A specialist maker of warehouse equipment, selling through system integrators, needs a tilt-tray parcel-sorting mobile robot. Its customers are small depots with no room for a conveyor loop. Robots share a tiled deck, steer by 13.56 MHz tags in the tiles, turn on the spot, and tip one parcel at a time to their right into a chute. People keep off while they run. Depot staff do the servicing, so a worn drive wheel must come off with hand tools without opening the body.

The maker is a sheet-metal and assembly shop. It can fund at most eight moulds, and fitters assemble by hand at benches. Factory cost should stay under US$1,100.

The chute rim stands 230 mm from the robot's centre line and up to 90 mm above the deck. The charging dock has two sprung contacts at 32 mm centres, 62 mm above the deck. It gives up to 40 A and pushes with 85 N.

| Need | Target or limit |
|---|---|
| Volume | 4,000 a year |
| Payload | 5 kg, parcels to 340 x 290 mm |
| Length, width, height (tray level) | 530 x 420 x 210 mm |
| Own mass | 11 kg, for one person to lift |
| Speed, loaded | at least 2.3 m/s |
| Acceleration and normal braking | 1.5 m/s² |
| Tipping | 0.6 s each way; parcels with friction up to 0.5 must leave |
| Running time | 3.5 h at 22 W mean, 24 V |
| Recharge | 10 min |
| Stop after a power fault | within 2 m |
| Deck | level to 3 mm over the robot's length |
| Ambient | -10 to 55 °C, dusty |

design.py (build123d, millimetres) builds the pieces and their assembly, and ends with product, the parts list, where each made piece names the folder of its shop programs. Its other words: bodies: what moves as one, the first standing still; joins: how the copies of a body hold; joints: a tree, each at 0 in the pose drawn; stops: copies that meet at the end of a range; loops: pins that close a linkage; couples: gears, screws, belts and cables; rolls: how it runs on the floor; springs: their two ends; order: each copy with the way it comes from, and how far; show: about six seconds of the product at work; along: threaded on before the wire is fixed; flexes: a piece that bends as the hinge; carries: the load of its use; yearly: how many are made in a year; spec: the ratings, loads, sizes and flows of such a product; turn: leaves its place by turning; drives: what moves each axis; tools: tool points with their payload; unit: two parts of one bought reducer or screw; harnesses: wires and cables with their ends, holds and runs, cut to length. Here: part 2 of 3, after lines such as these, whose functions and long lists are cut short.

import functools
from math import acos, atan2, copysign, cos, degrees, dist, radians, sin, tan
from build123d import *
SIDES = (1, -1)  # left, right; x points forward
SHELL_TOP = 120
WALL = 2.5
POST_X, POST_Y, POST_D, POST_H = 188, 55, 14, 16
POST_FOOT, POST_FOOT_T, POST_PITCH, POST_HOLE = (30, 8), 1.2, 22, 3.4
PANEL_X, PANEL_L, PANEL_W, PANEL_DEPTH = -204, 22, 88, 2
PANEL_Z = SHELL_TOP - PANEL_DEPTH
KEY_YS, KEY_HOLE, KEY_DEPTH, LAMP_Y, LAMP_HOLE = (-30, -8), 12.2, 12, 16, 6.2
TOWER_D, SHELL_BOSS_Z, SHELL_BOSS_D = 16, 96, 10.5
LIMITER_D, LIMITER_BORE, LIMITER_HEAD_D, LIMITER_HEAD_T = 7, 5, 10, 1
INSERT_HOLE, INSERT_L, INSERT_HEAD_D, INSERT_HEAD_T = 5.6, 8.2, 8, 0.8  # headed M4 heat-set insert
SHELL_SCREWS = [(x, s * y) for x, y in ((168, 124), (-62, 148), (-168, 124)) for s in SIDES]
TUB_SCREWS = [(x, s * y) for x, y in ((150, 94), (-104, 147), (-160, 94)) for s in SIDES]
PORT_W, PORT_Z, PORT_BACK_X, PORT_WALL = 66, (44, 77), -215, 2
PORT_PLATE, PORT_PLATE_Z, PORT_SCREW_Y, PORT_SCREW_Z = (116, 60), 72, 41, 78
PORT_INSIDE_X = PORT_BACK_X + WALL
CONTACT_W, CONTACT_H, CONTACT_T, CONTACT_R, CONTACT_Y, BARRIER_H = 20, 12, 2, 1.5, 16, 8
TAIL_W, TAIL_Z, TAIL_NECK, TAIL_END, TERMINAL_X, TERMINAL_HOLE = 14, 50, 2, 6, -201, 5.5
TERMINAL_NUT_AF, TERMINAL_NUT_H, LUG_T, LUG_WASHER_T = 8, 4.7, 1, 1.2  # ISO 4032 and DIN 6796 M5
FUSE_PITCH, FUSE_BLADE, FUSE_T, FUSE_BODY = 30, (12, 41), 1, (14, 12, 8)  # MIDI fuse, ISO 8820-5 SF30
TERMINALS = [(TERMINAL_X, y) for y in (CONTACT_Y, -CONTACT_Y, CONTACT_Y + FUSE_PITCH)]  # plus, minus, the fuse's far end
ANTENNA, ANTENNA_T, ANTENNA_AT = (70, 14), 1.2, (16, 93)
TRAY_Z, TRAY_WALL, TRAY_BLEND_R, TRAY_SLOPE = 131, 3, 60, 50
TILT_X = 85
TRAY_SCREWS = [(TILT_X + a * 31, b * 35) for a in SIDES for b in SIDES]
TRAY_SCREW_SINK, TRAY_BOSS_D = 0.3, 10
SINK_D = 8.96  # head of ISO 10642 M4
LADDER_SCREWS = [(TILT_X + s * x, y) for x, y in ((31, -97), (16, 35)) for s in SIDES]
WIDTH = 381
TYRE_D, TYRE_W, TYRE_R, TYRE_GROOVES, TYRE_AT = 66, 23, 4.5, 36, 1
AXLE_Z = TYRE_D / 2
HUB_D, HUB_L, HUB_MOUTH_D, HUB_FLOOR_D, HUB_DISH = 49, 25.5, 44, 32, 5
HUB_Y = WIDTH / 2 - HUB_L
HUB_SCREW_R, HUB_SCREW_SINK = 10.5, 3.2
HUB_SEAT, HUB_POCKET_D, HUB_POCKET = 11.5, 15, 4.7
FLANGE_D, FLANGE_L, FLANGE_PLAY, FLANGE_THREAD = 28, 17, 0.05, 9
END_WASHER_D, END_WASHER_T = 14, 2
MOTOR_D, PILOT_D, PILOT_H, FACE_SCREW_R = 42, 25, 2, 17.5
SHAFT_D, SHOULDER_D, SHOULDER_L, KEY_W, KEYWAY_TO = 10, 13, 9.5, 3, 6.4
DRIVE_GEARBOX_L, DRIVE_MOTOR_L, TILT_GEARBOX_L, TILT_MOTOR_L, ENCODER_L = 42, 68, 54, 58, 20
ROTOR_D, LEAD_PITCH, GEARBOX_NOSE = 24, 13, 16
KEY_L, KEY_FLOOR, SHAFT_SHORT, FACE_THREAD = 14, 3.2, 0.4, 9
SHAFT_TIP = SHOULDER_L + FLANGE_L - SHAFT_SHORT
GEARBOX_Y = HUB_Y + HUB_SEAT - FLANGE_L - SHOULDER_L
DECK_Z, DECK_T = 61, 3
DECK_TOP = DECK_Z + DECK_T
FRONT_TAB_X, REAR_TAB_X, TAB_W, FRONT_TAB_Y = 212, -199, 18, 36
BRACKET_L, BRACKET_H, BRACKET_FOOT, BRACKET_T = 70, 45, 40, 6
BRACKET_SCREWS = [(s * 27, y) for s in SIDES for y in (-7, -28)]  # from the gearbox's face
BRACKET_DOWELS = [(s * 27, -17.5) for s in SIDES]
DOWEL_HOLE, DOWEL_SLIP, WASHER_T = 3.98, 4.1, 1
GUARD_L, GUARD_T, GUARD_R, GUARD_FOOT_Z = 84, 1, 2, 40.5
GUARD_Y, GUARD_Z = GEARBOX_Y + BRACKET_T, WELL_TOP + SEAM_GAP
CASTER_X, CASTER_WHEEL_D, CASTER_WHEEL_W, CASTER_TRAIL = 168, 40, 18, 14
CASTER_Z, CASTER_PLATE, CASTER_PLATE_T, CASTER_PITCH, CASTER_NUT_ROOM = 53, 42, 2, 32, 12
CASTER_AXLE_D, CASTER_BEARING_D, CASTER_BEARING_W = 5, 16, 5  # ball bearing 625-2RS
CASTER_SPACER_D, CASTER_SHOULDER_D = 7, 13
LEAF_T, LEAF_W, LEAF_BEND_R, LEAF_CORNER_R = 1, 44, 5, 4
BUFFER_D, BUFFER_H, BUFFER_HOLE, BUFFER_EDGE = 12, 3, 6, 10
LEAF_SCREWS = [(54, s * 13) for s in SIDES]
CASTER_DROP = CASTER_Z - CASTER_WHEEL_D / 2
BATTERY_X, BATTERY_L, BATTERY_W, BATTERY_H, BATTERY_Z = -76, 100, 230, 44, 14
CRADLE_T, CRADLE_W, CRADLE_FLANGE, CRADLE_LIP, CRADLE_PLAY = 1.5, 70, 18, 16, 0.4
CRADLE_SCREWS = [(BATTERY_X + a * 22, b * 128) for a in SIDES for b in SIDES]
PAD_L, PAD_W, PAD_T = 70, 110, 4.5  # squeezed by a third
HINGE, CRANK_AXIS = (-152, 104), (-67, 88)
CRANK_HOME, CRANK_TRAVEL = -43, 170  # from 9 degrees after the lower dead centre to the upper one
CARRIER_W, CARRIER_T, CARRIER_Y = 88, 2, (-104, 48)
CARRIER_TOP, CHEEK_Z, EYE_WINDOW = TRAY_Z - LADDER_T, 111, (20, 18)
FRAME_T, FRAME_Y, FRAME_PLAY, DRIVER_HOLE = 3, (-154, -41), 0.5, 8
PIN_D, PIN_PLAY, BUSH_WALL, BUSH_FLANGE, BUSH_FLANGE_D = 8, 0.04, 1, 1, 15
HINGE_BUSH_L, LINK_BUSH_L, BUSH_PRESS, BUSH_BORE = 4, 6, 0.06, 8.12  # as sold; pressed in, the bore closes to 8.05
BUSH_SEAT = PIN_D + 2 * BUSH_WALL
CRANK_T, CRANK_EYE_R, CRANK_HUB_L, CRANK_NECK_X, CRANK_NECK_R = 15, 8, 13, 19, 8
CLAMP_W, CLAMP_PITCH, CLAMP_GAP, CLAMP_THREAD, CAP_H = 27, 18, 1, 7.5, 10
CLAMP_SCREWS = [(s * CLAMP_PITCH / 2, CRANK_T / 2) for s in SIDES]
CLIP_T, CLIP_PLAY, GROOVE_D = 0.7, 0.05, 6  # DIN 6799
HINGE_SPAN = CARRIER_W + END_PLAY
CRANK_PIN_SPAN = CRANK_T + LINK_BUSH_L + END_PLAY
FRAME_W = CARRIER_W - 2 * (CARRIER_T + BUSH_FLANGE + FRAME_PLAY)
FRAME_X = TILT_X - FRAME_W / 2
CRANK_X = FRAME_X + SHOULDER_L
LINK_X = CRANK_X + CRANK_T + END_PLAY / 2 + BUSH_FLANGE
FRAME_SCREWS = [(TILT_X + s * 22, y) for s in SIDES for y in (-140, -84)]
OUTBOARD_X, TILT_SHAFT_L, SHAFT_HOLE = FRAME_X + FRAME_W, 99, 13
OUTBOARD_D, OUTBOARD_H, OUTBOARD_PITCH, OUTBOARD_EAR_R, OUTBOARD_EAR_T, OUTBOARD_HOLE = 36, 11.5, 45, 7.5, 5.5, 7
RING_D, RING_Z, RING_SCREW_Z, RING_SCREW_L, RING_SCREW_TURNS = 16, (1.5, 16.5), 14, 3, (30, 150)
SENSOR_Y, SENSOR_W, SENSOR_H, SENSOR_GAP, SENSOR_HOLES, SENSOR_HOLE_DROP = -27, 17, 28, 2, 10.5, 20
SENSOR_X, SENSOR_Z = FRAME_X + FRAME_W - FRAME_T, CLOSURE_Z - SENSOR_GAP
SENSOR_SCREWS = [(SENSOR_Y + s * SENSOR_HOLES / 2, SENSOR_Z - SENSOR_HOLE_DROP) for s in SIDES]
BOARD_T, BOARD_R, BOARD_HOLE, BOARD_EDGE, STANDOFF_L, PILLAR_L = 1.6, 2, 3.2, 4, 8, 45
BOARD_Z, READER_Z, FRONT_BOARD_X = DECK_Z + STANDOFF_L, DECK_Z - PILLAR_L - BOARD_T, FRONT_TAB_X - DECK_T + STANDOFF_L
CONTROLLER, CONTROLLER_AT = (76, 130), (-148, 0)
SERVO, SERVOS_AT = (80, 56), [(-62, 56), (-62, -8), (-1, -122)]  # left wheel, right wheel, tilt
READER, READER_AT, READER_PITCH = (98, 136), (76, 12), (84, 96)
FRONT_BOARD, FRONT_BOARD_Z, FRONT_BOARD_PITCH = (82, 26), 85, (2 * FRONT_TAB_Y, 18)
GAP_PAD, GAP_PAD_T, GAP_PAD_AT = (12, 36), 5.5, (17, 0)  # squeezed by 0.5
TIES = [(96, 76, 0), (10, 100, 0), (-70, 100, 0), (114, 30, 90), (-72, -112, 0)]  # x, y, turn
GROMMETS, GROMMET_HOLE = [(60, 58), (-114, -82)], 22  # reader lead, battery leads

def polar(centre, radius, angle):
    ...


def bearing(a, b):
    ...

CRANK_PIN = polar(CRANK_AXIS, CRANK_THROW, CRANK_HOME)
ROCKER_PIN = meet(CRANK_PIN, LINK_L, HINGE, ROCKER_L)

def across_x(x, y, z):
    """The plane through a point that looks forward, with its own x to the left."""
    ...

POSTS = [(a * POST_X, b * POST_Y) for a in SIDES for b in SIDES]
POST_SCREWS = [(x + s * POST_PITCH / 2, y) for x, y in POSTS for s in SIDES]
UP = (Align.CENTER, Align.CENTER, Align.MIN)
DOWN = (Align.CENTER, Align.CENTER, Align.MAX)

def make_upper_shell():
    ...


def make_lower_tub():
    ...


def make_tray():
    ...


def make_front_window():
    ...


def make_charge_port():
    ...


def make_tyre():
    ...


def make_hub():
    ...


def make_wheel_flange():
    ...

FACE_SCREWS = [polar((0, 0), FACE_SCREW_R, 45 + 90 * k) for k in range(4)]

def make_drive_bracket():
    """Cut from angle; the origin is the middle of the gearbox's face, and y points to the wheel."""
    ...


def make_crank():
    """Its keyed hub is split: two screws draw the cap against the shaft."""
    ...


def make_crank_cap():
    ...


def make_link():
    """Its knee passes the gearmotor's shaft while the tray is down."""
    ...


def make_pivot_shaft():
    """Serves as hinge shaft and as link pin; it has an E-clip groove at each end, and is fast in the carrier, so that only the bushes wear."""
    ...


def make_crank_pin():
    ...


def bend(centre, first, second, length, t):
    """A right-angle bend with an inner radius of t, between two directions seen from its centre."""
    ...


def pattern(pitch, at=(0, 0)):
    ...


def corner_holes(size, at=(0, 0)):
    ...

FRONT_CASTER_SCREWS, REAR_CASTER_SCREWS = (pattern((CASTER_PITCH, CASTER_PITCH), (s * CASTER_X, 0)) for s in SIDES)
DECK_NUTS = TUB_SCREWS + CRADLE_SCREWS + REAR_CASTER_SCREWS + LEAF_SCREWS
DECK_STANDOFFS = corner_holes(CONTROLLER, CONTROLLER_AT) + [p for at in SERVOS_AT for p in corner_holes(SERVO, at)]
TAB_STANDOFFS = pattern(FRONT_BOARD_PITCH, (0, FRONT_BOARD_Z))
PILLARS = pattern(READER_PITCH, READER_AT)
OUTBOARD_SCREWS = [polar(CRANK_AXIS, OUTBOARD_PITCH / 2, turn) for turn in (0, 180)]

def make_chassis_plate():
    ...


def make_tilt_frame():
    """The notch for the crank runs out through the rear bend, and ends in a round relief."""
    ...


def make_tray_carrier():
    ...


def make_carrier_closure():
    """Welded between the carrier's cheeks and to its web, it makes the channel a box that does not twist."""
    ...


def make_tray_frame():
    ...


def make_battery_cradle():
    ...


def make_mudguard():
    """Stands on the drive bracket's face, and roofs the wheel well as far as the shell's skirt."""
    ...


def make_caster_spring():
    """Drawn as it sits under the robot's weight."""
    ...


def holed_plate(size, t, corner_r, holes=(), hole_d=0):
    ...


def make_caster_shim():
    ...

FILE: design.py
def make_charge_contact():
    """A face for the dock, and a tail that takes the lug or fuse; the origin is under the tail's hole."""
    t, face = CONTACT_T, PORT_BACK_X - CONTACT_T - TERMINAL_X
    with BuildPart() as contact:
        with BuildSketch() as tail:
            with Locations((TAIL_END, 0)):
                Rectangle(TAIL_END - face - 2 * t, TAIL_W, align=(Align.MAX, Align.CENTER))
            fillet(tail.vertices().group_by(Axis.X)[-1], CONTACT_R)
            Circle(TERMINAL_HOLE / 2, mode=Mode.SUBTRACT)
        extrude(amount=t)
        add(bend((face + 2 * t, 0, 2 * t), (0, 0, -1), (-1, 0, 0), TAIL_W, t))
        with BuildSketch(across_x(face, 0, 2 * t)):
            Rectangle(TAIL_W, TAIL_NECK, align=(Align.CENTER, Align.MIN))
            with Locations((0, TAIL_NECK + CONTACT_H / 2)):
                RectangleRounded(CONTACT_W, CONTACT_H, CONTACT_R)
        extrude(amount=t)
    return contact.part


def make_battery_pad():
    return holed_plate((PAD_L, PAD_W), PAD_T, 5)


def make_controller_board():
    return holed_plate(CONTROLLER, BOARD_T, BOARD_R, corner_holes(CONTROLLER), BOARD_HOLE)


def make_servo_board():
    return holed_plate(SERVO, BOARD_T, BOARD_R, corner_holes(SERVO), BOARD_HOLE)


def make_floor_reader_board():
    return holed_plate(READER, BOARD_T, BOARD_R, pattern(READER_PITCH), BOARD_HOLE)


def make_front_sensor_board():
    return holed_plate(FRONT_BOARD, BOARD_T, BOARD_R, pattern(FRONT_BOARD_PITCH), BOARD_HOLE)


# ---------------------------------------------------------------- bought units

def turned(*steps):
    """A round piece along z from steps of diameter, from, to; a negative diameter is a bore."""
    with BuildPart() as piece:
        for d, z0, z1 in steps:
            with Locations((0, 0, z0)):
                Cylinder(abs(d) / 2, z1 - z0, align=UP, mode=Mode.ADD if d > 0 else Mode.SUBTRACT)
    return piece.part


def make_gearbox(length):
    """Housing with its ring gear; the face is at z = 0."""
    with BuildPart() as housing:
        add(turned((MOTOR_D, -length, 0), (PILOT_D - 0.03, 0, PILOT_H)))
        chamfer(housing.edges().filter_by(GeomType.CIRCLE).filter_by(lambda e: e.radius > PILOT_D / 2 or e.center().Z > 1), 0.5)
        add(turned((SHOULDER_D + 0.1, 0, PILOT_H), (22, -GEARBOX_NOSE, 0), (33, -length, -GEARBOX_NOSE)), mode=Mode.SUBTRACT)
        with Locations(*FACE_SCREWS):
            Hole(4 / 2, FACE_THREAD)
    return housing.part


def make_gearbox_bearing():
    return turned((22, 0, 6), (-SHAFT_D, 0, 6))


def make_output_shaft(length, seat, tip):
    """Planet carrier and shaft, which has a keyed seat of that length and ends at tip."""
    with BuildPart() as shaft:
        add(turned((32, 4 - length, -GEARBOX_NOSE - 0.5), (SHAFT_D - 0.04, -GEARBOX_NOSE - 0.5, 0.2), (SHOULDER_D, 0.2, SHOULDER_L),
                   (SHAFT_D - 0.01, SHOULDER_L, tip), (-9, -length, 16 - length)))
        chamfer(shaft.edges().sort_by(Axis.Z)[-1], 0.4)
        with BuildSketch(Plane((KEY_FLOOR, 0, SHOULDER_L + seat / 2 - SHAFT_SHORT), (0, 0, 1), (1, 0, 0))):
            SlotOverall(KEY_L, KEY_W)
        extrude(amount=KEY_W, mode=Mode.SUBTRACT)
        if seat == FLANGE_L:
            with Locations((0, 0, tip)):
                Hole(4 / 2, FACE_THREAD)
    return shaft.part


def make_stator(length):
    with BuildPart() as stator:
        Cylinder(MOTOR_D / 2, length, align=DOWN)
        chamfer(stator.edges().filter_by(GeomType.CIRCLE), 0.5)
        add(turned((6.06, -length, 0), (ROTOR_D + 1, 7 - length, -7)), mode=Mode.SUBTRACT)
    return stator.part


def make_rotor(length):
    """Magnet rotor, with the sun pinion in front and the encoder disc behind."""
    return turned((6, -length - 10, 5), (ROTOR_D, 8 - length, -8), (8.5, 5, 15), (26, -length - 9, -length - 8))


def make_encoder():
    with BuildPart() as cap:
        Cylinder(MOTOR_D / 2 - 1, ENCODER_L, align=DOWN)
        fillet(cap.edges().sort_by(Axis.Z)[0], 2)
        with Locations((0, MOTOR_D / 2, -ENCODER_L / 2)):
            Box(LEAD_PITCH + 11, 8, 12, align=(Align.CENTER, Align.MAX, Align.CENTER))
        Cylinder(15, ENCODER_L - 4, align=DOWN, mode=Mode.SUBTRACT)
    return cap.part


def make_key():
    with BuildPart() as key:
        with BuildSketch(Plane((KEY_FLOOR, 0, 0), (0, 0, 1), (1, 0, 0))):
            SlotOverall(KEY_L, KEY_W)
        extrude(amount=KEY_W)
    return key.part


def make_outboard_housing():
    lean = degrees(acos((OUTBOARD_D - 2 * OUTBOARD_EAR_R) / OUTBOARD_PITCH))
    (hub_x, hub_y), (ear_x, ear_y) = polar((0, 0), OUTBOARD_D / 2, lean), polar((OUTBOARD_PITCH / 2, 0), OUTBOARD_EAR_R, lean)
    with BuildPart() as housing:
        with BuildSketch():
            with BuildLine():
                for s in SIDES:
                    ThreePointArc((-hub_x, s * hub_y), (0, s * OUTBOARD_D / 2), (hub_x, s * hub_y))
                    ThreePointArc((s * ear_x, -ear_y), (s * (OUTBOARD_PITCH / 2 + OUTBOARD_EAR_R), 0), (s * ear_x, ear_y))
                    for side in SIDES:
                        Line((s * hub_x, side * hub_y), (s * ear_x, side * ear_y))
            make_face()
        extrude(amount=OUTBOARD_EAR_T)
        Cylinder(OUTBOARD_D / 2 - 1.5, OUTBOARD_H, align=UP)
        Hole(RING_D / 2 + 0.04)
        with PolarLocations(OUTBOARD_PITCH / 2, 2):
            Hole(OUTBOARD_HOLE / 2)
    return housing.part


def make_outboard_ring():
    with BuildPart() as ring:
        add(turned((RING_D, *RING_Z), (-SHAFT_D, *RING_Z)))
        for turn in RING_SCREW_TURNS:
            with Locations(Rot(Z=turn) * Location((0, 0, RING_SCREW_Z), (0, 90, 0))):
                Cylinder(3 / 2, RING_D, align=UP, mode=Mode.SUBTRACT)
    return ring.part


def make_caster_plate():
    with BuildPart() as plate:
        with Locations((0, 0, -CASTER_PLATE_T)):
            add(holed_plate((CASTER_PLATE, CASTER_PLATE), CASTER_PLATE_T, 4, pattern((CASTER_PITCH, CASTER_PITCH)), 4.5))
        add(turned((28, -7, -CASTER_PLATE_T), (8, -11.2, -7), (14, -13, -11.2)))
    return plate.part


def make_caster_fork():
    axle, inside = (-CASTER_TRAIL, -CASTER_DROP), CASTER_WHEEL_W + 1
    with BuildPart() as fork:
        with BuildSketch(Plane.XZ) as leg:
            Polygon((9, -9), (-9, -9), (axle[0] - 8, axle[1] - 6), (axle[0] + 5, axle[1] - 6), align=None)
            fillet(leg.vertices().group_by(Axis.Y)[0], 4)
        extrude(amount=inside / 2 + 1.5, both=True)
        Box(80, inside, 120, mode=Mode.SUBTRACT)
        add(turned((30, -11.1, -7.1), (-8.08, -12, -7)))
        with Locations((axle[0], 0, axle[1])):
            Cylinder(CASTER_SPACER_D / 2, inside, rotation=(90, 0, 0))
            Cylinder(CASTER_SPACER_D / 2, CASTER_WHEEL_W + 0.1, rotation=(90, 0, 0), mode=Mode.SUBTRACT)
            Cylinder((CASTER_AXLE_D - 0.04) / 2, inside + 5, rotation=(90, 0, 0))
    return fork.part


CASTER_BEARINGS = [Pos(Z=s * (CASTER_WHEEL_W - CASTER_BEARING_W) / 2) for s in SIDES]


def make_caster_wheel():
    with BuildPart() as wheel:
        Cylinder(CASTER_WHEEL_D / 2, CASTER_WHEEL_W)
        fillet(wheel.edges().filter_by(GeomType.CIRCLE), 4)
        Hole(CASTER_SHOULDER_D / 2)
        with Locations(*CASTER_BEARINGS):
            Cylinder(CASTER_BEARING_D / 2, CASTER_BEARING_W, mode=Mode.SUBTRACT)
    return wheel.part


def make_caster_bearing():
    with BuildPart() as ring:
        Cylinder(CASTER_BEARING_D / 2, CASTER_BEARING_W)
        Hole(CASTER_AXLE_D / 2)
    return ring.part


def make_battery():
    with BuildPart() as pack:
        Box(BATTERY_L, BATTERY_W, BATTERY_H, align=UP)
        fillet(pack.edges(), 3)
    return pack.part


def make_charge_fuse():
    with BuildPart() as fuse:
        add(holed_plate(FUSE_BLADE, FUSE_T, 3, [(0, s * FUSE_PITCH / 2) for s in SIDES], TERMINAL_HOLE))
        with Locations((0, 0, FUSE_T / 2)):
            Box(*FUSE_BODY)
    return fuse.part


def make_home_sensor():
    """Its sensing face is at z = 0, its mounting face at x = 0."""
    with BuildPart() as sensor:
        Box(SENSOR_W, SENSOR_W, SENSOR_H, align=(Align.MAX, Align.CENTER, Align.MAX))
        chamfer(sensor.edges().group_by(Axis.Z)[-1], 0.8)
        with Locations(Plane.YZ), Locations(*[(s * SENSOR_HOLES / 2, -SENSOR_HOLE_DROP) for s in SIDES]):
            Hole(3.3 / 2)
    return sensor.part


def make_rest_post():
    with BuildPart() as post:
        with BuildSketch():
            SlotOverall(*POST_FOOT)
            with PolarLocations(POST_PITCH / 2, 2):
                Circle(POST_HOLE / 2, mode=Mode.SUBTRACT)
        extrude(amount=POST_FOOT_T)
        Cylinder(POST_D / 2, POST_H, align=UP)
        fillet(post.edges().sort_by(Axis.Z)[-1], 1.5)
    return post.part


def make_caster_buffer():
    with BuildPart() as buffer:
        add(turned((BUFFER_D, -BUFFER_H, 0), (BUFFER_HOLE, 0, DECK_T)))
        fillet(buffer.edges().sort_by(Axis.Z)[0], 2)
        with Locations((0, 0, DECK_T)):
            Cone(BUFFER_HOLE / 2 + 1, BUFFER_HOLE / 2 - 1, 3, align=UP)
    return buffer.part


def make_panel_fitting(hole, depth):
    """A snap-in key or lamp: bezel, cap, body, and two barbs behind the panel."""
    with BuildPart() as fitting:
        add(turned((hole - 0.2, -depth, 0), (hole + 2, 0, 1), (hole - 2, 1, 1.6)))
        with BuildSketch(Plane.YZ):
            Polygon((hole / 2 + 0.5, -WALL - 0.05), (-hole / 2 - 0.5, -WALL - 0.05), (-hole / 2 + 0.3, -WALL - 5), (hole / 2 - 0.3, -WALL - 5), align=None)
        extrude(amount=1, both=True)
    return fitting.part


def make_bush(length):
    return turned((BUSH_FLANGE_D, -BUSH_FLANGE, 0), (BUSH_SEAT + BUSH_PRESS, 0, length - BUSH_FLANGE), (-BUSH_BORE, -2, 9))


def make_grommet():
    return turned((GROMMET_HOLE + 4, -1.5, 0), (GROMMET_HOLE, 0, DECK_T), (GROMMET_HOLE + 4, DECK_T, DECK_T + 1.5), (4 - GROMMET_HOLE, -2, 5))


def make_pillar():
    with BuildPart() as pillar:
        with BuildSketch():
            RegularPolygon(6 / 2, 6, major_radius=False)
        extrude(amount=PILLAR_L)
        with Locations((0, 0, 0), (0, 0, PILLAR_L)):
            Hole(3 / 2, 9)
    return pillar.part


# ---------------------------------------------------------------- standard parts

def screw(d, length, head, key, key_depth):
    """A shank down to -length, a head from its half section, and a hexagon socket."""
    with BuildPart() as piece:
        with BuildSketch(Plane.XZ):
            Polygon((0, -length), (0.38 * d, -length), (d / 2, 0.12 * d - length), *head, (0, head[-1][1]), align=None)
        revolve()
        with BuildSketch(Plane.XY.offset(head[-1][1])):
            RegularPolygon(key / 2, 6, major_radius=False)
        extrude(amount=-key_depth, mode=Mode.SUBTRACT)
    return piece.part


def make_button_screw(d, length):
    return screw(d, length, [(d / 2, 0), (0.95 * d, 0), (0.95 * d, 0.08 * d), (0.75 * d, 0.35 * d), (0.4 * d, 0.55 * d)], d / 2 + 0.5, 0.33 * d)


def make_pan_screw(d, length):
    with BuildPart() as piece:
        add(turned((d, -length, 0), (d + 2.6, 0, 2.4)))
        fillet(piece.edges().sort_by(Axis.Z)[-1], 1.3)
        chamfer(piece.edges().sort_by(Axis.Z)[0], 0.36)
        with Locations((0, 0, 2.4)):
            for turn in (0, 90):
                Box(2.8, 0.7, 1.4, rotation=(0, 0, turn), align=DOWN, mode=Mode.SUBTRACT)
    return piece.part


def make_nut(d, flats, height, collar=0):
    with BuildPart() as nut:
        with BuildSketch():
            RegularPolygon(flats / 2, 6, major_radius=False)
        extrude(amount=height)
        if collar:
            Cylinder(flats / 2 - 0.3, height + collar, align=UP)
        Hole(d / 2)
    return nut.part


def make_clinch_nut(d, shank, body, height):
    return turned((shank, -0.9, 0), (body, 0, height), (-d, -1, height + 1))


def make_e_clip(groove, outside):
    with BuildPart() as clip:
        with BuildSketch():
            Circle(outside / 2)
            Circle(groove / 2, mode=Mode.SUBTRACT)
            Polygon((0, -0.4 * groove), (outside, -0.6 * groove), (outside, 0.6 * groove), (0, 0.4 * groove), align=None, mode=Mode.SUBTRACT)
        extrude(amount=CLIP_T)
    return clip.part


def make_dowel():
    with BuildPart() as dowel:
        Cylinder(4 / 2, 8, align=UP)
        chamfer(dowel.edges().filter_by(GeomType.CIRCLE), 0.4)
    return dowel.part


# ---------------------------------------------------------------- places

def up(places, z):
    return [Location((x, y, z)) for x, y in places]


def down(places, z):
    return [Location((x, y, z), (180, 0, 0)) for x, y in places]


def along_x(x, point, way=1, turn=0):
    """At x and the point y, z, with the piece's z along x (way 1) or against it, and its x at turn from y."""
    return Plane((x, *point), (0, *polar((0, 0), 1, turn)), (way, 0, 0)).location


def axles(y):
    """On the left and the right axle, y from the middle, with the piece's z outward and its y up."""
    return [Rot(0, 0, turn) * Location((0, -y, AXLE_Z), (90, 0, 0)) for turn in (180, 0)]


BRACKETS = [Rot(0, 0, turn) * Location((0, GEARBOX_Y, AXLE_Z)) for turn in (0, 180)]
TILT_MOTOR = along_x(FRAME_X, CRANK_AXIS, turn=90)
CRANK = along_x(CRANK_X, CRANK_AXIS, turn=CRANK_HOME)
OUTBOARD = along_x(OUTBOARD_X, CRANK_AXIS)
TERMINAL_SEATS = [Location((*at, TAIL_Z - stack), (180, 0, 0)) for at, stack in zip(TERMINALS, (FUSE_T, LUG_T, FUSE_T + LUG_T))]
CASTERS = [(s * CASTER_X, 0) for s in SIDES]
CASTER_WHEELS = [Location((x - CASTER_TRAIL, y, CASTER_WHEEL_D / 2), (90, 0, 0)) for x, y in CASTERS]

if __name__ == "__main__":
    m4x8, m4x10, m4x12, m4x16 = (make_button_screw(4, length) for length in (8, 10, 12, 16))
    m3x8, m3x10, m3x25 = (make_pan_screw(3, length) for length in (8, 10, 25))
    post_screw, m5x10, m6x12 = (make_button_screw(*size) for size in ((3, 10), (5, 10), (6, 12)))
    lug_washer = turned((11, 0, LUG_WASHER_T), (-5.3, 0, LUG_WASHER_T))
    end_washer, spring_washer = (turned((d, 0, t), (-4.3, 0, t)) for d, t in ((END_WASHER_D, END_WASHER_T), (9, WASHER_T)))
    limiter = turned((LIMITER_D, -WALL, 0), (LIMITER_HEAD_D, 0, LIMITER_HEAD_T), (-LIMITER_BORE, -WALL, LIMITER_HEAD_T))
    insert = turned((INSERT_HEAD_D, -INSERT_HEAD_T, 0), (INSERT_HOLE, 0, INSERT_L), (-4, -INSERT_HEAD_T, INSERT_L))
    hub_screw = screw(3, 12, [(1.5, 0), (2.75, 0), (2.75, 2.7), (2.5, 3)], 2.5, 1.65)
    frame_screw, tray_screw = (screw(4, length, [(2, 2 - SINK_D / 2), (SINK_D / 2, 0)], 2.5, 1.76) for length in (12, 16))
    cap_screw, ring_screw = screw(4, 16, [(2, 0), (3.5, 0), (3.5, 3.6), (3.2, 4)], 3, 2.2), screw(3, RING_SCREW_L, [(1.5, 0)], 1.5, 1.2)
    port_screw, dowel = make_pan_screw(2.9, 13), make_dowel()
    m4_clinch, m5_clinch, m6_clinch = (make_clinch_nut(*size) for size in ((4, 5.4, 7.9, 2), (5, 6.4, 8.7, 2), (6, 8.7, 11, 4)))
    standoff, pillar, grommet = turned((4.2, 0, STANDOFF_L), (-3, 0, STANDOFF_L)), make_pillar(), make_grommet()
    m3_lock_nut, lock_nut, terminal_nut = make_nut(3, 5.5, 2.4, 1.6), make_nut(4, 7, 3.2, 1.8), make_nut(5, TERMINAL_NUT_AF, TERMINAL_NUT_H)
    pivot_shaft, e_clip = make_pivot_shaft(), make_e_clip(GROOVE_D, 12)
    hinge_bush, link_bush = make_bush(HINGE_BUSH_L), make_bush(LINK_BUSH_L)
    bracket, flange, hub, tyre, shaft_key = make_drive_bracket(), make_wheel_flange(), make_hub(), make_tyre(), make_key()
    gearbox, output = make_gearbox(DRIVE_GEARBOX_L), make_output_shaft(DRIVE_GEARBOX_L, FLANGE_L, SHAFT_TIP)
    stator, rotor, encoder, ball_bearing = make_stator(DRIVE_MOTOR_L), make_rotor(DRIVE_MOTOR_L), make_encoder(), make_gearbox_bearing()
    caster_plate, caster_fork, caster_wheel, caster_bearing = make_caster_plate(), make_caster_fork(), make_caster_wheel(), make_caster_bearing()
    servo_board, gap_pad, mudguard = make_servo_board(), holed_plate(GAP_PAD, GAP_PAD_T, 1), make_mudguard()
    contact, post, panel_key = make_charge_contact(), make_rest_post(), make_panel_fitting(KEY_HOLE, KEY_DEPTH)

    assembly = Compound(children=[
        Location() * make_chassis_plate(),  # Chassis plate-1
        *[at * m4_clinch for at in up(DECK_NUTS, DECK_TOP)],  # Chassis nut
        *[at * standoff for at in up(DECK_STANDOFFS, DECK_Z) + [along_x(FRONT_TAB_X - DECK_T, p) for p in TAB_STANDOFFS]],  # Standoff
        *[at * grommet for at in up(GROMMETS, DECK_Z)],  # Grommet
        Location((CASTER_X, 0, DECK_Z)) * make_caster_buffer(),  # Caster buffer-1

        *[at * bracket for at in BRACKETS],  # Drive bracket
        *[b * at * dowel for b in BRACKETS for at in up(BRACKET_DOWELS, DECK_TOP - AXLE_Z - 8)],  # Dowel
        *[b * at * spring_washer for b in BRACKETS for at in up(BRACKET_SCREWS, DECK_TOP - AXLE_Z)],  # Bracket washer
        *[b * at * m4x12 for b in BRACKETS for at in up(BRACKET_SCREWS, DECK_TOP + WASHER_T - AXLE_Z)],  # Bracket screw
        *[at * gearbox for at in axles(GEARBOX_Y)],  # Drive gearbox
        *[at * Pos(Z=z) * ball_bearing for at in axles(GEARBOX_Y) for z in (-6, -GEARBOX_NOSE)],  # Drive bearing
        *[at * output for at in axles(GEARBOX_Y)],  # Drive output shaft
        *[at * stator for at in axles(GEARBOX_Y - DRIVE_GEARBOX_L)],  # Drive motor stator
        *[at * rotor for at in axles(GEARBOX_Y - DRIVE_GEARBOX_L)],  # Drive motor rotor
        *[at * encoder for at in axles(GEARBOX_Y - DRIVE_GEARBOX_L - DRIVE_MOTOR_L)],  # Drive encoder
        *[Rot(0, 0, turn) * mudguard for turn in (0, 180)],  # Mudguard
        *[a * at * m4x12 for a in axles(GUARD_Y) for at in up(FACE_SCREWS[:2], GUARD_T) + up(FACE_SCREWS[2:], 0)],  # Drive face screw
        *[at * shaft_key for at in axles(GEARBOX_Y + SHOULDER_L + FLANGE_L / 2 - SHAFT_SHORT)],  # Wheel key
        *[at * flange for at in axles(GEARBOX_Y + SHOULDER_L)],  # Wheel flange
        *[at * end_washer for at in axles(HUB_Y + HUB_SEAT)],  # End washer
        *[at * m4x10 for at in axles(HUB_Y + HUB_SEAT + END_WASHER_T)],  # End screw
        *[at * hub for at in axles(HUB_Y)],  # Hub
        *[at * tyre for at in axles(HUB_Y + TYRE_AT)],  # Tyre
        *[a * at * hub_screw for a in axles(WIDTH / 2 - HUB_DISH - HUB_SCREW_SINK) for at in PolarLocations(HUB_SCREW_R, 3)],  # Hub screw

        Location() * make_caster_spring(),  # Caster leaf spring-1
        Location((-CASTER_X, 0, CASTER_Z)) * make_caster_shim(),  # Caster shim-1
        *[at * caster_plate for at in up(CASTERS, CASTER_Z)],  # Caster plate
        *[at * caster_fork for at in up(CASTERS, CASTER_Z)],  # Caster fork

        *[at * caster_wheel for at in CASTER_WHEELS],  # Caster wheel
        *[w * at * caster_bearing for w in CASTER_WHEELS for at in CASTER_BEARINGS],  # Caster bearing
        *[at * m4x10 for at in down(FRONT_CASTER_SCREWS, CASTER_Z - CASTER_PLATE_T)],  # Front caster screw
        *[at * m4x16 for at in down(REAR_CASTER_SCREWS, CASTER_Z - CASTER_PLATE_T)],  # Rear caster screw
        *[at * lock_nut for at in up(FRONT_CASTER_SCREWS, CASTER_Z + LEAF_T)],  # Caster nut
        *[at * m4x8 for at in down(LEAF_SCREWS, DECK_Z - LEAF_T)],  # Leaf screw

        Location() * make_tilt_frame(),  # Tilt frame-1
        *[at * m5_clinch for at in up(FRAME_SCREWS, DECK_TOP + FRAME_T)],  # Frame nut
        *[at * m5x10 for at in down(FRAME_SCREWS, DECK_Z)],  # Frame screw
        TILT_MOTOR * make_gearbox(TILT_GEARBOX_L),  # Tilt gearbox-1
        *[TILT_MOTOR * Pos(Z=z) * ball_bearing for z in (-6, -GEARBOX_NOSE)],  # Tilt bearing
        CRANK * Pos(Z=-SHOULDER_L) * make_output_shaft(TILT_GEARBOX_L, CRANK_T, TILT_SHAFT_L),  # Tilt output shaft-1
        TILT_MOTOR * Pos(Z=-TILT_GEARBOX_L) * make_stator(TILT_MOTOR_L),  # Tilt motor stator-1
        TILT_MOTOR * Pos(Z=-TILT_GEARBOX_L) * make_rotor(TILT_MOTOR_L),  # Tilt motor rotor-1
        TILT_MOTOR * Pos(Z=-TILT_GEARBOX_L - TILT_MOTOR_L) * encoder,  # Tilt encoder-1
        *[TILT_MOTOR * at * m4x8 for at in up(FACE_SCREWS, FRAME_T)],  # Tilt face screw
        CRANK * Pos(Z=CRANK_T / 2 - SHAFT_SHORT) * shaft_key,  # Crank key-1
        CRANK * make_crank(),  # Crank-1
        CRANK * make_crank_cap(),  # Crank cap-1
        *[CRANK * along_x(-CAP_H, p, -1) * cap_screw for p in CLAMP_SCREWS],  # Crank cap screw
        OUTBOARD * make_outboard_housing(),  # Outboard bearing housing-1
        OUTBOARD * make_outboard_ring(),  # Outboard bearing ring-1
        *[OUTBOARD * Rot(Z=turn) * Location((RING_D / 2, 0, RING_SCREW_Z), (0, 90, 0)) * ring_screw for turn in RING_SCREW_TURNS],  # Ring set screw
        *[along_x(OUTBOARD_X - FRAME_T, p, -1) * m6_clinch for p in OUTBOARD_SCREWS],  # Outboard nut
        *[along_x(OUTBOARD_X + OUTBOARD_EAR_T, p) * m6x12 for p in OUTBOARD_SCREWS],  # Outboard screw
        along_x(CRANK_X, CRANK_PIN) * make_crank_pin(),  # Crank pin-1
        along_x(LINK_X, CRANK_PIN, turn=bearing(CRANK_PIN, ROCKER_PIN)) * make_link(),  # Link-1
        *[along_x(LINK_X, p) * link_bush for p in (CRANK_PIN, ROCKER_PIN)],  # Link bush
        along_x(TILT_X, ROCKER_PIN) * pivot_shaft,  # Link pin-1
        along_x(CRANK_X + CRANK_PIN_SPAN + CLIP_PLAY, CRANK_PIN, turn=180) * e_clip,  # Pin clip-1
        *[along_x(TILT_X + s * (HINGE_SPAN / 2 + CLIP_PLAY), ROCKER_PIN, s, -90) * e_clip for s in SIDES],  # Pin clip
        along_x(TILT_X, HINGE) * pivot_shaft,  # Hinge shaft-1
        *[along_x(TILT_X + s * (HINGE_SPAN / 2 + CLIP_PLAY), HINGE, s, -90) * e_clip for s in SIDES],  # Hinge clip
        Location() * make_tray_carrier(),  # Tray carrier-1
        Location() * make_carrier_closure(),  # Carrier closure-1
        *[along_x(TILT_X + s * FRAME_W / 2, HINGE, -s) * hinge_bush for s in SIDES],  # Hinge bush
        *[at * m4_clinch for at in down(TRAY_SCREWS + LADDER_SCREWS, CARRIER_TOP - CARRIER_T)],  # Carrier nut
        Location((SENSOR_X, SENSOR_Y, SENSOR_Z)) * make_home_sensor(),  # Home sensor-1
        *[along_x(SENSOR_X + FRAME_T, p) * m3x25 for p in SENSOR_SCREWS],  # Sensor screw
        *[along_x(SENSOR_X - SENSOR_W, p, -1, 90) * m3_lock_nut for p in SENSOR_SCREWS],  # Sensor nut
        Location() * make_tray_frame(),  # Tray frame-1
        *[at * frame_screw for at in up(LADDER_SCREWS, TRAY_Z - TRAY_SCREW_SINK)],  # Tray frame screw
        Location() * make_tray(),  # Tray-1
        *[at * tray_screw for at in up(TRAY_SCREWS, TRAY_Z + TRAY_WALL - TRAY_SCREW_SINK)],  # Tray screw

        Location((BATTERY_X, 0, BATTERY_Z)) * make_battery(),  # Battery-1
        Location((BATTERY_X, 0, DECK_Z - PAD_T)) * make_battery_pad(),  # Battery pad-1
        Location() * make_battery_cradle(),  # Battery cradle-1
        *[at * m4x8 for at in down(CRADLE_SCREWS, DECK_Z - CRADLE_T)],  # Cradle screw
        Location() * make_charge_port(),  # Charge port-1
        *[along_x(REAR_TAB_X + DECK_T, (s * PORT_SCREW_Y, PORT_SCREW_Z)) * port_screw for s in SIDES],  # Port screw
        *[at * contact for at in up(TERMINALS[:2], TAIL_Z)],  # Charge contact
        Location((*TERMINALS[2], TAIL_Z)) * contact,  # Fuse terminal-1
        Location((TERMINAL_X, CONTACT_Y + FUSE_PITCH / 2, TAIL_Z - FUSE_T)) * make_charge_fuse(),  # Charge fuse-1
        *[at * terminal_nut for at in up(TERMINALS, TAIL_Z + CONTACT_T)],  # Terminal nut
        *[at * lug_washer for at in TERMINAL_SEATS],  # Terminal washer
        *[at * Pos(Z=LUG_WASHER_T) * m5x10 for at in TERMINAL_SEATS],  # Terminal screw
        along_x(PORT_INSIDE_X, ANTENNA_AT) * holed_plate(ANTENNA, ANTENNA_T, 1),  # Antenna-1

        Location((*CONTROLLER_AT, BOARD_Z)) * make_controller_board(),  # Controller board-1
        *[at * servo_board for at in up(SERVOS_AT, BOARD_Z)],  # Servo board
        *[at * Pos(*GAP_PAD_AT) * gap_pad for at in up(SERVOS_AT, DECK_TOP)],  # Thermal pad
        along_x(FRONT_BOARD_X, (0, FRONT_BOARD_Z)) * make_front_sensor_board(),  # Front sensor board-1
        *[at * m3x8 for at in up(DECK_STANDOFFS, BOARD_Z + BOARD_T) + [along_x(FRONT_BOARD_X + BOARD_T, p) for p in TAB_STANDOFFS]],  # Board screw
        Location((*READER_AT, READER_Z)) * make_floor_reader_board(),  # Floor reader board-1
        *[at * pillar for at in up(PILLARS, DECK_Z - PILLAR_L)],  # Reader pillar
        *[at * m3x10 for at in down(PILLARS, READER_Z) + up(PILLARS, DECK_TOP)],  # Reader screw

        Location() * make_lower_tub(),  # Lower tub-1
        *[at * limiter for at in down(TUB_SCREWS, DECK_Z - WALL) + down(SHELL_SCREWS, SHELL_BOSS_Z - WALL)],  # Compression limiter
        *[at * m4x10 for at in down(TUB_SCREWS, DECK_Z - WALL - LIMITER_HEAD_T)],  # Tub screw
        Location() * make_upper_shell(),  # Upper shell-1
        *[at * insert for at in up(SHELL_SCREWS, SHELL_BOSS_Z + INSERT_HEAD_T)],  # Shell insert
        *[at * m4x12 for at in down(SHELL_SCREWS, SHELL_BOSS_Z - WALL - LIMITER_HEAD_T)],  # Shell screw
        Location() * make_front_window(),  # Front window-1
        *[at * post for at in up(POSTS, SHELL_TOP)],  # Rest post
        *[at * post_screw for at in up(POST_SCREWS, SHELL_TOP + POST_FOOT_T)],  # Post screw
        *[at * Rot(Z=30) * m3_lock_nut for at in down(POST_SCREWS, SHELL_TOP - WALL)],  # Post nut
        Location((PANEL_X, KEY_YS[0], PANEL_Z)) * panel_key,  # Panel switch-1
        Location((PANEL_X, KEY_YS[1], PANEL_Z)) * panel_key,  # Stop button-1
        Location((PANEL_X, LAMP_Y, PANEL_Z)) * make_panel_fitting(LAMP_HOLE, KEY_DEPTH),  # Status lamp-1
    ])


# ---------------------------------------------------------------- wiring
# The battery feeds the controller board with 24 V through a 15 A fuse. That board makes 5 V and 3.3 V (0.3 A) for itself and the sensors,
# and switches 24 V to each servo board through an 8 A fuse, with CAN in the same lead. A servo board feeds its motor's three phases
# (3.2 A, 6.4 at peak) and its encoder (5 V). The dock charges the battery with 40 A through the rear contacts, a 50 A fuse, 10 mm2 leads
# and the pack's own switch. The sensor loom takes 5 V to the floor reader, 3.3 V to the front board and 24 V (1 A fuse) to the home sensor.
# The drive rail passes a transistor and a relay in series; the relay's coil is fed through the latching stop button on the key panel.
# The button, a watchdog reset, or the power watch (a blown fuse, a battery trip) drops the relay, whose rest contact lays 1 ohm across the rail:
# both motors brake through their bridges' diodes and a diode across each fuse, and stop the loaded robot from full speed in 1.5 to 1.8 m.

ABOVE, BELOW, AHEAD, BEHIND, LEFT, RIGHT = (0, 0, 1), (0, 0, -1), (1, 0, 0), (-1, 0, 0), (0, 1, 0), (0, -1, 0)
SIGNAL_COLOURS = ["red", "black", "yellow", "green", "blue", "white", "grey"]
DRIVE_LEAD_Y = GEARBOX_Y - DRIVE_GEARBOX_L - DRIVE_MOTOR_L - ENCODER_L / 2
TILT_LEAD_X = FRAME_X - TILT_GEARBOX_L - TILT_MOTOR_L - ENCODER_L / 2
CHARGE_LEAD_Y, CHARGE_LEAD_Z = 66, 34


def socket(board, ref, **more):
    return {"board": board, "ref": ref, **more}


def controller(ref, **more):
    return socket("Controller board-1", ref, **more)


def lead(piece, at, out, row):
    return {"on": piece, "by": "lead", "at": at, "out": out, "row": row}


def tie(k, height):
    x, y, turn = TIES[k]
    return {"tie": "Chassis plate-1", "at": (x, y, DECK_TOP + height), "along": LEFT if turn else AHEAD}


def signals(first, second, nets):
    return [[net, f"{first}.{k}", f"{second}.{k}", f"AWG26 {colour}", 0.1] for k, (net, colour) in enumerate(zip(nets, SIGNAL_COLOURS), 1)]


def servo_bus(name, k, run, **holds):
    return {"name": f"{name} servo bus", "after": "Front sensor board-1", "holds": holds, "runs": [{"via": ["ctl", *run, "servo"], "cover": "twisted"}],
            "ends": {"ctl": controller(f"J{k + 1}", keyed="length and label"), "servo": socket(f"Servo board-{k}", "J1", keyed="length and label")},
            "wires": [[f"+24V_{name.upper()}>+24V", "ctl.1", "servo.1", "AWG18 red", 3], ["GND", "ctl.3", "servo.3", "AWG18 black", 3],
                      ["CANH", "ctl.2", "servo.2", "AWG26 yellow", 0.05], ["CANL", "ctl.4", "servo.4", "AWG26 green", 0.05]]}


def motor_leads(name, k, piece, places, out, row, phase_run, encoder_run):
    return [
        {"name": f"{name} motor phases", "after": "Front sensor board-1", "runs": [{"via": ["motor", *phase_run, "servo"], "cover": "sleeve"}],
         "ends": {"motor": lead(piece, places[0], out, row), "servo": socket(f"Servo board-{k}", "J2", keyed="length and label")},
         "wires": [[f"PHASE_{phase}", f"motor.{pin}", f"servo.{pin}", f"AWG20 silicone {colour}", 3.2]
                   for pin, (phase, colour) in enumerate(zip("UVW", ("yellow", "green", "blue")), 1)]},
        {"name": f"{name} motor feedback", "after": "Front sensor board-1", "runs": [{"via": ["motor", *encoder_run, "servo"], "cover": "grey braid"}],
         "ends": {"motor": lead(piece, places[1], out, row), "servo": socket(f"Servo board-{k}", "J3", keyed="length and label")},
         "wires": signals("motor", "servo", ["+5V", "GND", "ENC_A", "ENC_B", "HALL_U", "HALL_V", "HALL_W"])}]


def drive_leads(name, k, side, phase_run, encoder_run):
    places = [(-s * LEAD_PITCH / 2, side * DRIVE_LEAD_Y, AXLE_Z + MOTOR_D / 2) for s in SIDES]
    return motor_leads(name, k, f"Drive encoder-{k}", places, ABOVE, LEFT, phase_run, encoder_run)


def battery_top(side):
    x, y = GROMMETS[1]
    return lead("Battery-1", (x, y + side * 3.5, BATTERY_Z + BATTERY_H), ABOVE, AHEAD)


def panel_end(piece, y):
    return {"on": piece, "by": "solder", "at": (PANEL_X, y, PANEL_Z - KEY_DEPTH), "out": BELOW, "row": LEFT, "pitch": 2.5}


HARNESSES = [
    servo_bus("Left", 1, [55]),
    servo_bus("Right", 2, [50]),
    servo_bus("Tilt", 3, [125, (-104, -70, 104), (-96, -108, 80), "tie", 70, (-47, -117, 98)], tie=tie(4, 2)),
    *drive_leads("Left", 1, 1, [85, (-12, 38, 96)], [120, (4, 40, 92), (-22, 74, 96)]),
    *drive_leads("Right", 2, -1, [85, (-12, -24, 96)], [120, (4, -22, 92), (-22, 10, 96)]),
    *motor_leads("Tilt", 3, "Tilt encoder-1", [(TILT_LEAD_X, CRANK_AXIS[0] - MOTOR_D / 2, CRANK_AXIS[1] + s * LEAD_PITCH / 2) for s in SIDES],
                 RIGHT, AHEAD, [135, (-55, -104, 99), (10, -118, 101)], [120, (-58, -98, 84), (4, -97, 93)]),
    {"name": "Battery power", "after": "Battery-1", "ends": {"pack": battery_top(1), "ctl": controller("J1")},
     "runs": [["pack", 85, (-120, -74, 98), "ctl"]],
     "wires": [["GND", "pack.1", "ctl.1", "AWG16 silicone black", 8], ["BAT+", "pack.2", "ctl.2", "AWG16 silicone red", 8]]},
    {"name": "Battery data", "after": "Battery-1", "ends": {"pack": battery_top(-1), "ctl": controller("J5")},
     "runs": [["pack", 90, (-124, -86, 86), (-152, -72, 92), "ctl"]],
     "wires": [[net, f"pack.{k}", f"ctl.{k}", f"AWG26 {colour}", 0.01]
               for k, (net, colour) in enumerate([("GND", "black"), ("BMS_TX", "yellow"), ("BMS_RX", "green"), ("POWER_KEY", "white")], 1)]},
    *[{"name": f"Charge lead {pole}", "after": "Battery-1",
       "ends": {"pack": lead("Battery-1", (BATTERY_X - BATTERY_L / 2, s * CHARGE_LEAD_Y, CHARGE_LEAD_Z), BEHIND, LEFT),
                "lug": {"on": f"Terminal screw-{k}", "by": "ring M5", "at": (*TERMINALS[k - 1], z), "out": out, "row": BELOW}},
       "runs": [["pack", *run, "lug"]], "wires": [[net, "pack.1", "lug.1", f"10 mm2 silicone {colour}", 40]]}
      for k, s, pole, net, colour, z, out, run in ((3, 1, "plus", "CHARGE+", "red", TAIL_Z - FUSE_T, (0.6, 0.8, 0), [82, (-172, 74, 42)]),
                                                   (2, -1, "minus", "GND", "black", TAIL_Z, RIGHT, [110, (-186, -62, 42)]))],
    {"name": "Sensor loom", "after": "Front sensor board-1",
     "ends": {"to reader": controller("J6"), "to front": controller("J7"), "to home": controller("J8"),
              "reader": socket("Floor reader board-1", "J1"), "front": socket("Front sensor board-1", "J1"),
              "home": lead("Home sensor-1", (SENSOR_X - SENSOR_W / 2, SENSOR_Y, SENSOR_Z - SENSOR_H), BELOW, AHEAD)},
     "holds": {"fan": {"at": (-118, 86, 88), "along": (0.8, 0.6, 0)}, "rear": tie(2, 2.5), "middle": tie(1, 2.5), "fore": tie(0, 2), "cross": tie(3, 2)},
     "runs": [["to reader", 40, "fan"], ["to front", 50, "fan"], ["to home", 65, "fan"],
              {"via": ["fan", 60, "rear", 82, "middle", 93, "fore"], "cover": "braid"},
              ["middle", 135, (56, 60, 82), (*GROMMETS[0], DECK_Z), "reader"], ["fore", 145, (160, 30, 82), "front"],
              {"via": ["fore", 65, (116, 60, 72), "cross", 70, "home"], "cover": "sleeve"}],
     "wires": signals("to reader", "reader", ["+5V", "GND", "TO_READER", "FROM_READER", "TAG"])
     + signals("to front", "front", ["+3V3", "GND", "TO_FRONT", "FROM_FRONT", "OBSTACLE", "LAMPS"])
     + signals("to home", "home", ["+24V_SENSOR", "GND", "HOME"])},
    # the shell's only lead; its service loop lets the shell lie on its back behind the robot while it is plugged
    {"name": "Key panel", "after": "Stop button-1",
     "ends": {"ctl": controller("J9", after="@shell"), "power": panel_end("Panel switch-1", KEY_YS[0]), "stop": panel_end("Stop button-1", KEY_YS[1]),
              "lamp": panel_end("Status lamp-1", LAMP_Y)},
     "holds": {"roof": {"by": "tape", "on": "Upper shell-1", "at": (-162, -8, SHELL_TOP - WALL - 2), "along": BEHIND}},
     "runs": [{"via": ["ctl", 230, (-140, -50, 98), (-108, -10, 104), (-125, 30, 108), "roof"], "cover": "braid"},
              ["roof", 60, "power"], ["roof", 55, "stop"], ["roof", 60, "lamp"]],
     "wires": [[net, f"ctl.{k}", end, f"AWG26 {colour}", 0.02] for k, (net, end, colour) in enumerate([
         ("POWER_KEY", "power.1", "white"), ("GND", "power.2", "black"), ("+24V_SENSOR", "stop.1", "red"), ("STOP_LOOP", "stop.2", "yellow"),
         ("STATUS_LED", "lamp.1", "green"), ("GND", "lamp.2", "black")], 1)]},
    {"name": "Antenna lead", "after": "Front sensor board-1",
     "ends": {"ctl": controller("J10", exit=LEFT),
              "antenna": lead("Antenna-1", (PORT_INSIDE_X + ANTENNA_T, ANTENNA_AT[0] + ANTENNA[0] / 2, ANTENNA_AT[1]), LEFT, ABOVE)},
     "runs": [["ctl", 110, (-180, 68, 88), "antenna"]], "cables": [{"kind": "coax", "d": 1.13, "from": "ctl", "to": "antenna", "amps": 0.05}]},
]


# ---------------------------------------------------------------- the product

def copies(name, last, first=1):
    return [f"{name}-{k}" for k in range(first, last + 1)]


def made(folder, material, finish, **more):
    return {"folder": folder, "material": material, "finish": finish, **more}


def unit(name, material, finish, grams, **more):
    return {"bought": name, "material": material, "finish": finish, "grams": grams, **more}


def thread(d, start, end, male=False):
    return {"male": male, "d": d, "pitch": {3: 0.5, 4: 0.7}[d], "from": start, "to": end}


def put(names, way=None, travel=40):
    step = {"put": [names] if isinstance(names, str) else names}
    return {**step, "from": way, "travel": travel} if way else step


def radial(turn, length=1):
    """Away from the crank's axis, at turn from the left."""
    return 0, *polar((0, 0), length, turn)


def gearmotor(kind, k):
    parts = ("gearbox", "output shaft", "motor stator", "motor rotor", "encoder")
    return [f"{kind} {part}-{k}" for part in parts] + copies(f"{kind} bearing", 2 * k, 2 * k - 1)


def caster(k):
    return [f"Caster {part}-{k}" for part in ("plate", "fork", "wheel")] + copies("Caster bearing", 2 * k, 2 * k - 1)


def drive_steps(k, s):
    outside, inside = (0, s, 0), (0, -s, 0)
    return [
        {"group": f"wheel {k}", "steps": [put(f"Hub-{k}"), put(f"Tyre-{k}", outside)]},
        {"group": f"drive {k}", "steps": [
            put(f"Drive bracket-{k}"), put(copies("Dowel", 2 * k, 2 * k - 1), ABOVE), put(gearmotor("Drive", k), inside, 80),
            put(f"Mudguard-{k}", outside), put(copies("Drive face screw", 4 * k, 4 * k - 3), outside), put(f"Wheel key-{k}", (-s, 0, 0)),
            put(f"Wheel flange-{k}", outside), put(f"End washer-{k}", outside), put(f"End screw-{k}", outside),
            put(f"@wheel {k}", outside), put(copies("Hub screw", 3 * k, 3 * k - 2), outside)]},
        put(f"@drive {k}", BELOW, 80), *[put(copies(name, 4 * k, 4 * k - 3), ABOVE) for name in ("Bracket washer", "Bracket screw")]]


PINK, STEEL, SHEET = "#e2cbcb plastic", "steel C45", "aluminium 5052-H32"
DRIVE_UNIT = "brushless servo gearmotor 24 V 60 W 3000 rpm, planetary gearbox 4:1, encoder 1000 lines and Hall sensors"
TILT_UNIT = "brushless servo gearmotor 24 V 50 W 3000 rpm, planetary gearbox 50:1, long output shaft 10 x 99, encoder 1000 lines and Hall sensors"
OUTBOARD_UNIT = "self-aligning two-bolt flange ball bearing KFL000, 10 mm bore"
CASTER_UNIT = "swivel caster 40 mm, 53 high, ball race, nylon wheel on two sealed ball bearings 625-2RS, 25 kg, for 10 km/h"
FACE_THREADS = [thread(4, (x, y, 0), (x, y, -FACE_THREAD)) for x, y in FACE_SCREWS]
WHEELS = [("left", 1, 1), ("right", 2, -1)]  # name, copy, side
ENDS = [("front", 1, 1), ("rear", 2, -1)]
PANEL_FITTINGS = ["Panel switch-1", "Stop button-1", "Status lamp-1"]

product = {
    "name": "Tilt-tray parcel sorting mobile robot",
    "yearly": 4000,
    "pieces": {
        "Tray": made("tray", "ABS", PINK),
        "Upper shell": made("upper_shell", "PC-ABS", PINK),
        "Lower tub": made("lower_tub", "ABS", "black plastic"),
        "Front window": made("front_window", "PC", "#1a1214 plastic"),
        "Charge port": made("charge_port", "PC-ABS V0", "black plastic"),
        "Tyre": made("tyre", "TPU", "black rubber"),
        "Hub": made("hub", "aluminium 6061-T6", "aluminium"),
        "Wheel flange": made("wheel_flange", "free-cutting steel 11SMnPb30", "blackened steel", threads=[
            thread(3, (*p, FLANGE_L), (*p, FLANGE_L - FLANGE_THREAD)) for p in (polar((0, 0), HUB_SCREW_R, 120 * k) for k in range(3))]),
        "Drive bracket": made("drive_bracket", "aluminium 6061-T6", "aluminium", threads=[
            thread(4, (x, y, DECK_Z - AXLE_Z), (x, y, DECK_Z - AXLE_Z - BRACKET_T)) for x, y in BRACKET_SCREWS]),
        "Chassis plate": made("chassis_plate", SHEET, "aluminium"),
        "Mudguard": made("mudguard", SHEET, "black anodised aluminium"),
        "Battery cradle": made("battery_cradle", SHEET, "aluminium"),
        "Battery pad": made("battery_pad", "foam", "black foam"),
        "Tilt frame": made("tilt_frame", "structural steel S355", "zinc steel"),
        **{name: made(folder, "mild steel S235", "black zinc steel") for name, folder in (("Tray carrier", "tray_carrier"), ("Carrier closure", "carrier_closure"))},
        "Tray frame": made("tray_frame", "aluminium 6061-T6", "black anodised aluminium"),
        "Crank": made("crank", "structural steel S355", "zinc steel", threads=[
            thread(4, (CLAMP_GAP / 2, *p), (CLAMP_GAP / 2 + CLAMP_THREAD, *p)) for p in CLAMP_SCREWS]),
        "Crank cap": made("crank_cap", "structural steel S355", "zinc steel"),
        "Link": made("link", "structural steel S355", "zinc steel"),
        "Crank pin": made("crank_pin", "stainless steel 303", "stainless steel"),
        **{name: made("pivot_shaft", "alloy steel 42CrMo4", "nickel") for name in ("Hinge shaft", "Link pin")},  # bar sold quenched and tempered
        "Caster leaf spring": made("caster_spring", "stainless spring steel 301", "stainless steel", flexible=True),
        "Caster shim": made("caster_shim", SHEET, "aluminium"),
        **{name: made("charge_contact", "copper", "nickel") for name in ("Charge contact", "Fuse terminal")},
        "Controller board": made("controller_board", "FR4", "green"),
        "Servo board": made("servo_board", "FR4", "green"),
        "Floor reader board": made("floor_reader_board", "FR4", "green"),
        "Front sensor board": made("front_sensor_board", "FR4", "black"),

        "Drive gearbox": unit(DRIVE_UNIT, STEEL, "steel", 170, threads=FACE_THREADS),
        "Drive bearing": unit(DRIVE_UNIT, "bearing steel 100Cr6", "steel", 10),
        "Drive output shaft": unit(DRIVE_UNIT, STEEL, "steel", 110, threads=[thread(4, (0, 0, SHAFT_TIP), (0, 0, SHAFT_TIP - FACE_THREAD))]),
        "Drive motor stator": unit(DRIVE_UNIT, STEEL, "black paint", 330),
        "Drive motor rotor": unit(DRIVE_UNIT, STEEL, "steel", 150),
        "Drive encoder": unit(DRIVE_UNIT, "PBT-GF30", "black plastic", 30),
        "Tilt gearbox": unit(TILT_UNIT, STEEL, "steel", 210, threads=FACE_THREADS),
        "Tilt bearing": unit(TILT_UNIT, "bearing steel 100Cr6", "steel", 10),
        "Tilt output shaft": unit(TILT_UNIT, STEEL, "steel", 205),
        "Tilt motor stator": unit(TILT_UNIT, STEEL, "black paint", 280),
        "Tilt motor rotor": unit(TILT_UNIT, STEEL, "steel", 125),
        "Tilt encoder": unit(TILT_UNIT, "PBT-GF30", "black plastic", 30),
        "Outboard bearing housing": unit(OUTBOARD_UNIT, "zinc", "zinc steel", 45),
        "Outboard bearing ring": unit(OUTBOARD_UNIT, "bearing steel 100Cr6", "steel", 14, threads=[
            thread(3, *((*polar((0, 0), d / 2, turn), RING_SCREW_Z) for d in (RING_D, SHAFT_D))) for turn in RING_SCREW_TURNS]),
        "Ring set screw": unit(OUTBOARD_UNIT, STEEL, "blackened steel", 0.15, threads=[thread(3, (0, 0, 0), (0, 0, -RING_SCREW_L), True)]),
        "Caster plate": unit(CASTER_UNIT, "steel DC01", "zinc steel", 45),
        "Caster fork": unit(CASTER_UNIT, "steel DC01", "zinc steel", 35),
        "Caster wheel": unit(CASTER_UNIT, "PA6", "dark grey plastic", 21),
        "Caster bearing": unit(CASTER_UNIT, "bearing steel 100Cr6", "steel", 5),
        "Battery": unit("lithium titanate battery pack 24 V 3.5 Ah, 10S, with BMS protection, thermistor and charge switch", "PVC", "blue plastic", 1700),
        "Home sensor": unit("inductive proximity switch 17 x 17 x 28, 5 mm, NPN, 10 to 30 V", "PBT-GF30", "orange plastic", 25),
        "Rest post": unit("rubber buffer 14 x 16 on a two-hole steel foot, pitch 22", "rubber NR", "black rubber", 6),
        "Caster buffer": unit("push-in rubber buffer 12 x 3, for a 6 hole in 3 mm sheet", "rubber NBR", "black rubber", 0.6),
        "Panel switch": unit("snap-in push button switch 12 mm, momentary, 24 V 0.1 A", "PA6", "grey plastic", 3),
        "Stop button": unit("snap-in push button switch 12 mm, latching, normally closed, 24 V 1 A", "PA6", "grey plastic", 3),
        "Charge fuse": unit("bolt-down MIDI fuse 50 A 32 V, ISO 8820-5, M5", "copper", "red plastic", 4),
        "Status lamp": unit("snap-in LED indicator 6 mm, red, 10 mA, without resistor", "PC", "dark grey plastic", 1),
        "Antenna": unit("self-adhesive antenna 868 MHz with U.FL lead", "FR4", "black plastic", 2),
        "Thermal pad": unit("thermal gap pad 5.5 mm, 3 W/mK, self-adhesive", "silicone", "grey rubber", 7),
        "Grommet": unit("rubber grommet 18 x 22 for 3 mm sheet", "rubber EPDM", "black rubber", 2),
        "Reader pillar": unit("nylon hexagon spacer M3 x 45, female both ends", "PA6", "white plastic", 2, threads=[
            thread(3, (0, 0, 0), (0, 0, 9)), thread(3, (0, 0, PILLAR_L), (0, 0, PILLAR_L - 9))]),
        "Hinge bush": unit("flanged polymer plain bearing 8 x 10 x 4, bore E10 once pressed into H7", "acetal (POM)", "dark grey plastic", 0.3),
        "Link bush": unit("flanged polymer plain bearing 8 x 10 x 6, bore E10 once pressed into H7", "acetal (POM)", "dark grey plastic", 0.3),
        "Compression limiter": unit("knurled headed compression limiter 5 x 7 x 2.5, head 10", "brass C360", "brass", 0.9),
        "Shell insert": unit("headed heat-set insert M4 x 8.2, knurl 6.3 for a 5.6 hole", "brass C360", "brass", 1.4, threads=[
            thread(4, (0, 0, -INSERT_HEAD_T), (0, 0, INSERT_L))]),
        **{name: unit("parallel key DIN 6885 A 3 x 3 x 14", STEEL, "steel", 1) for name in ("Wheel key", "Crank key")},
        "End washer": unit("shaft end washer 4.3 x 14 x 2", STEEL, "zinc steel", 2.2),
        # conical washers are drawn flat, as tightened
        "Bracket washer": unit("conical spring washer DIN 6796 M4", "spring steel", "zinc steel", 0.4),
        "Terminal washer": unit("conical spring washer DIN 6796 M5", "spring steel", "zinc steel", 0.7),
        # the locking patch is nylon (DIN 267-28), which does not attack the mouldings
        "Hub screw": {"bought": "ISO4762 M3x12 with locking patch", "finish": "blackened steel"},
        "Tray screw": {"bought": "ISO10642 M4x16 with locking patch", "finish": "blackened steel"},
        "Tray frame screw": {"bought": "ISO10642 M4x12 with locking patch", "finish": "blackened steel"},
        **{name: {"bought": f"{size} with locking patch"} for size, names in {
            "ISO7380 M4x8": ["Leaf screw", "Tilt face screw", "Cradle screw"], "ISO7380 M4x10": ["End screw", "Tub screw"],
            "ISO7380 M4x12": ["Drive face screw", "Shell screw"], "ISO7380 M4x16": ["Rear caster screw"], "ISO7380 M5x10": ["Frame screw"],
            "ISO7045 M3x8": ["Board screw"], "ISO4762 M4x16": ["Crank cap screw"], "ISO7380 M6x12": ["Outboard screw"]}.items() for name in names},
        "Post screw": {"bought": "ISO7380 M3x10", "finish": "blackened steel"},
        "Terminal screw": {"bought": "ISO7380 M5x10", "finish": "zinc steel"},
        "Terminal nut": {"bought": "ISO4032 M5", "material": "brass C360", "finish": "brass"},
        **{name: {"bought": size} for size, names in {
            "ISO7380 M4x10": ["Front caster screw"], "ISO7380 M4x12": ["Bracket screw"],
            "ISO7045 M3x10": ["Reader screw"], "ISO7045 M3x25": ["Sensor screw"], "TAPPING 2.9x13": ["Port screw"],
            "ISO2338 4x8": ["Dowel"], "DIN6799 6": ["Pin clip", "Hinge clip"],
            "ISO10511 M3": ["Sensor nut", "Post nut"], "ISO10511 M4": ["Caster nut"],
            "CLINCH M4": ["Chassis nut", "Carrier nut"], "CLINCH M5": ["Frame nut"], "CLINCH M6": ["Outboard nut"],
            "STANDOFF M3x8": ["Standoff"]}.items() for name in names},
    },
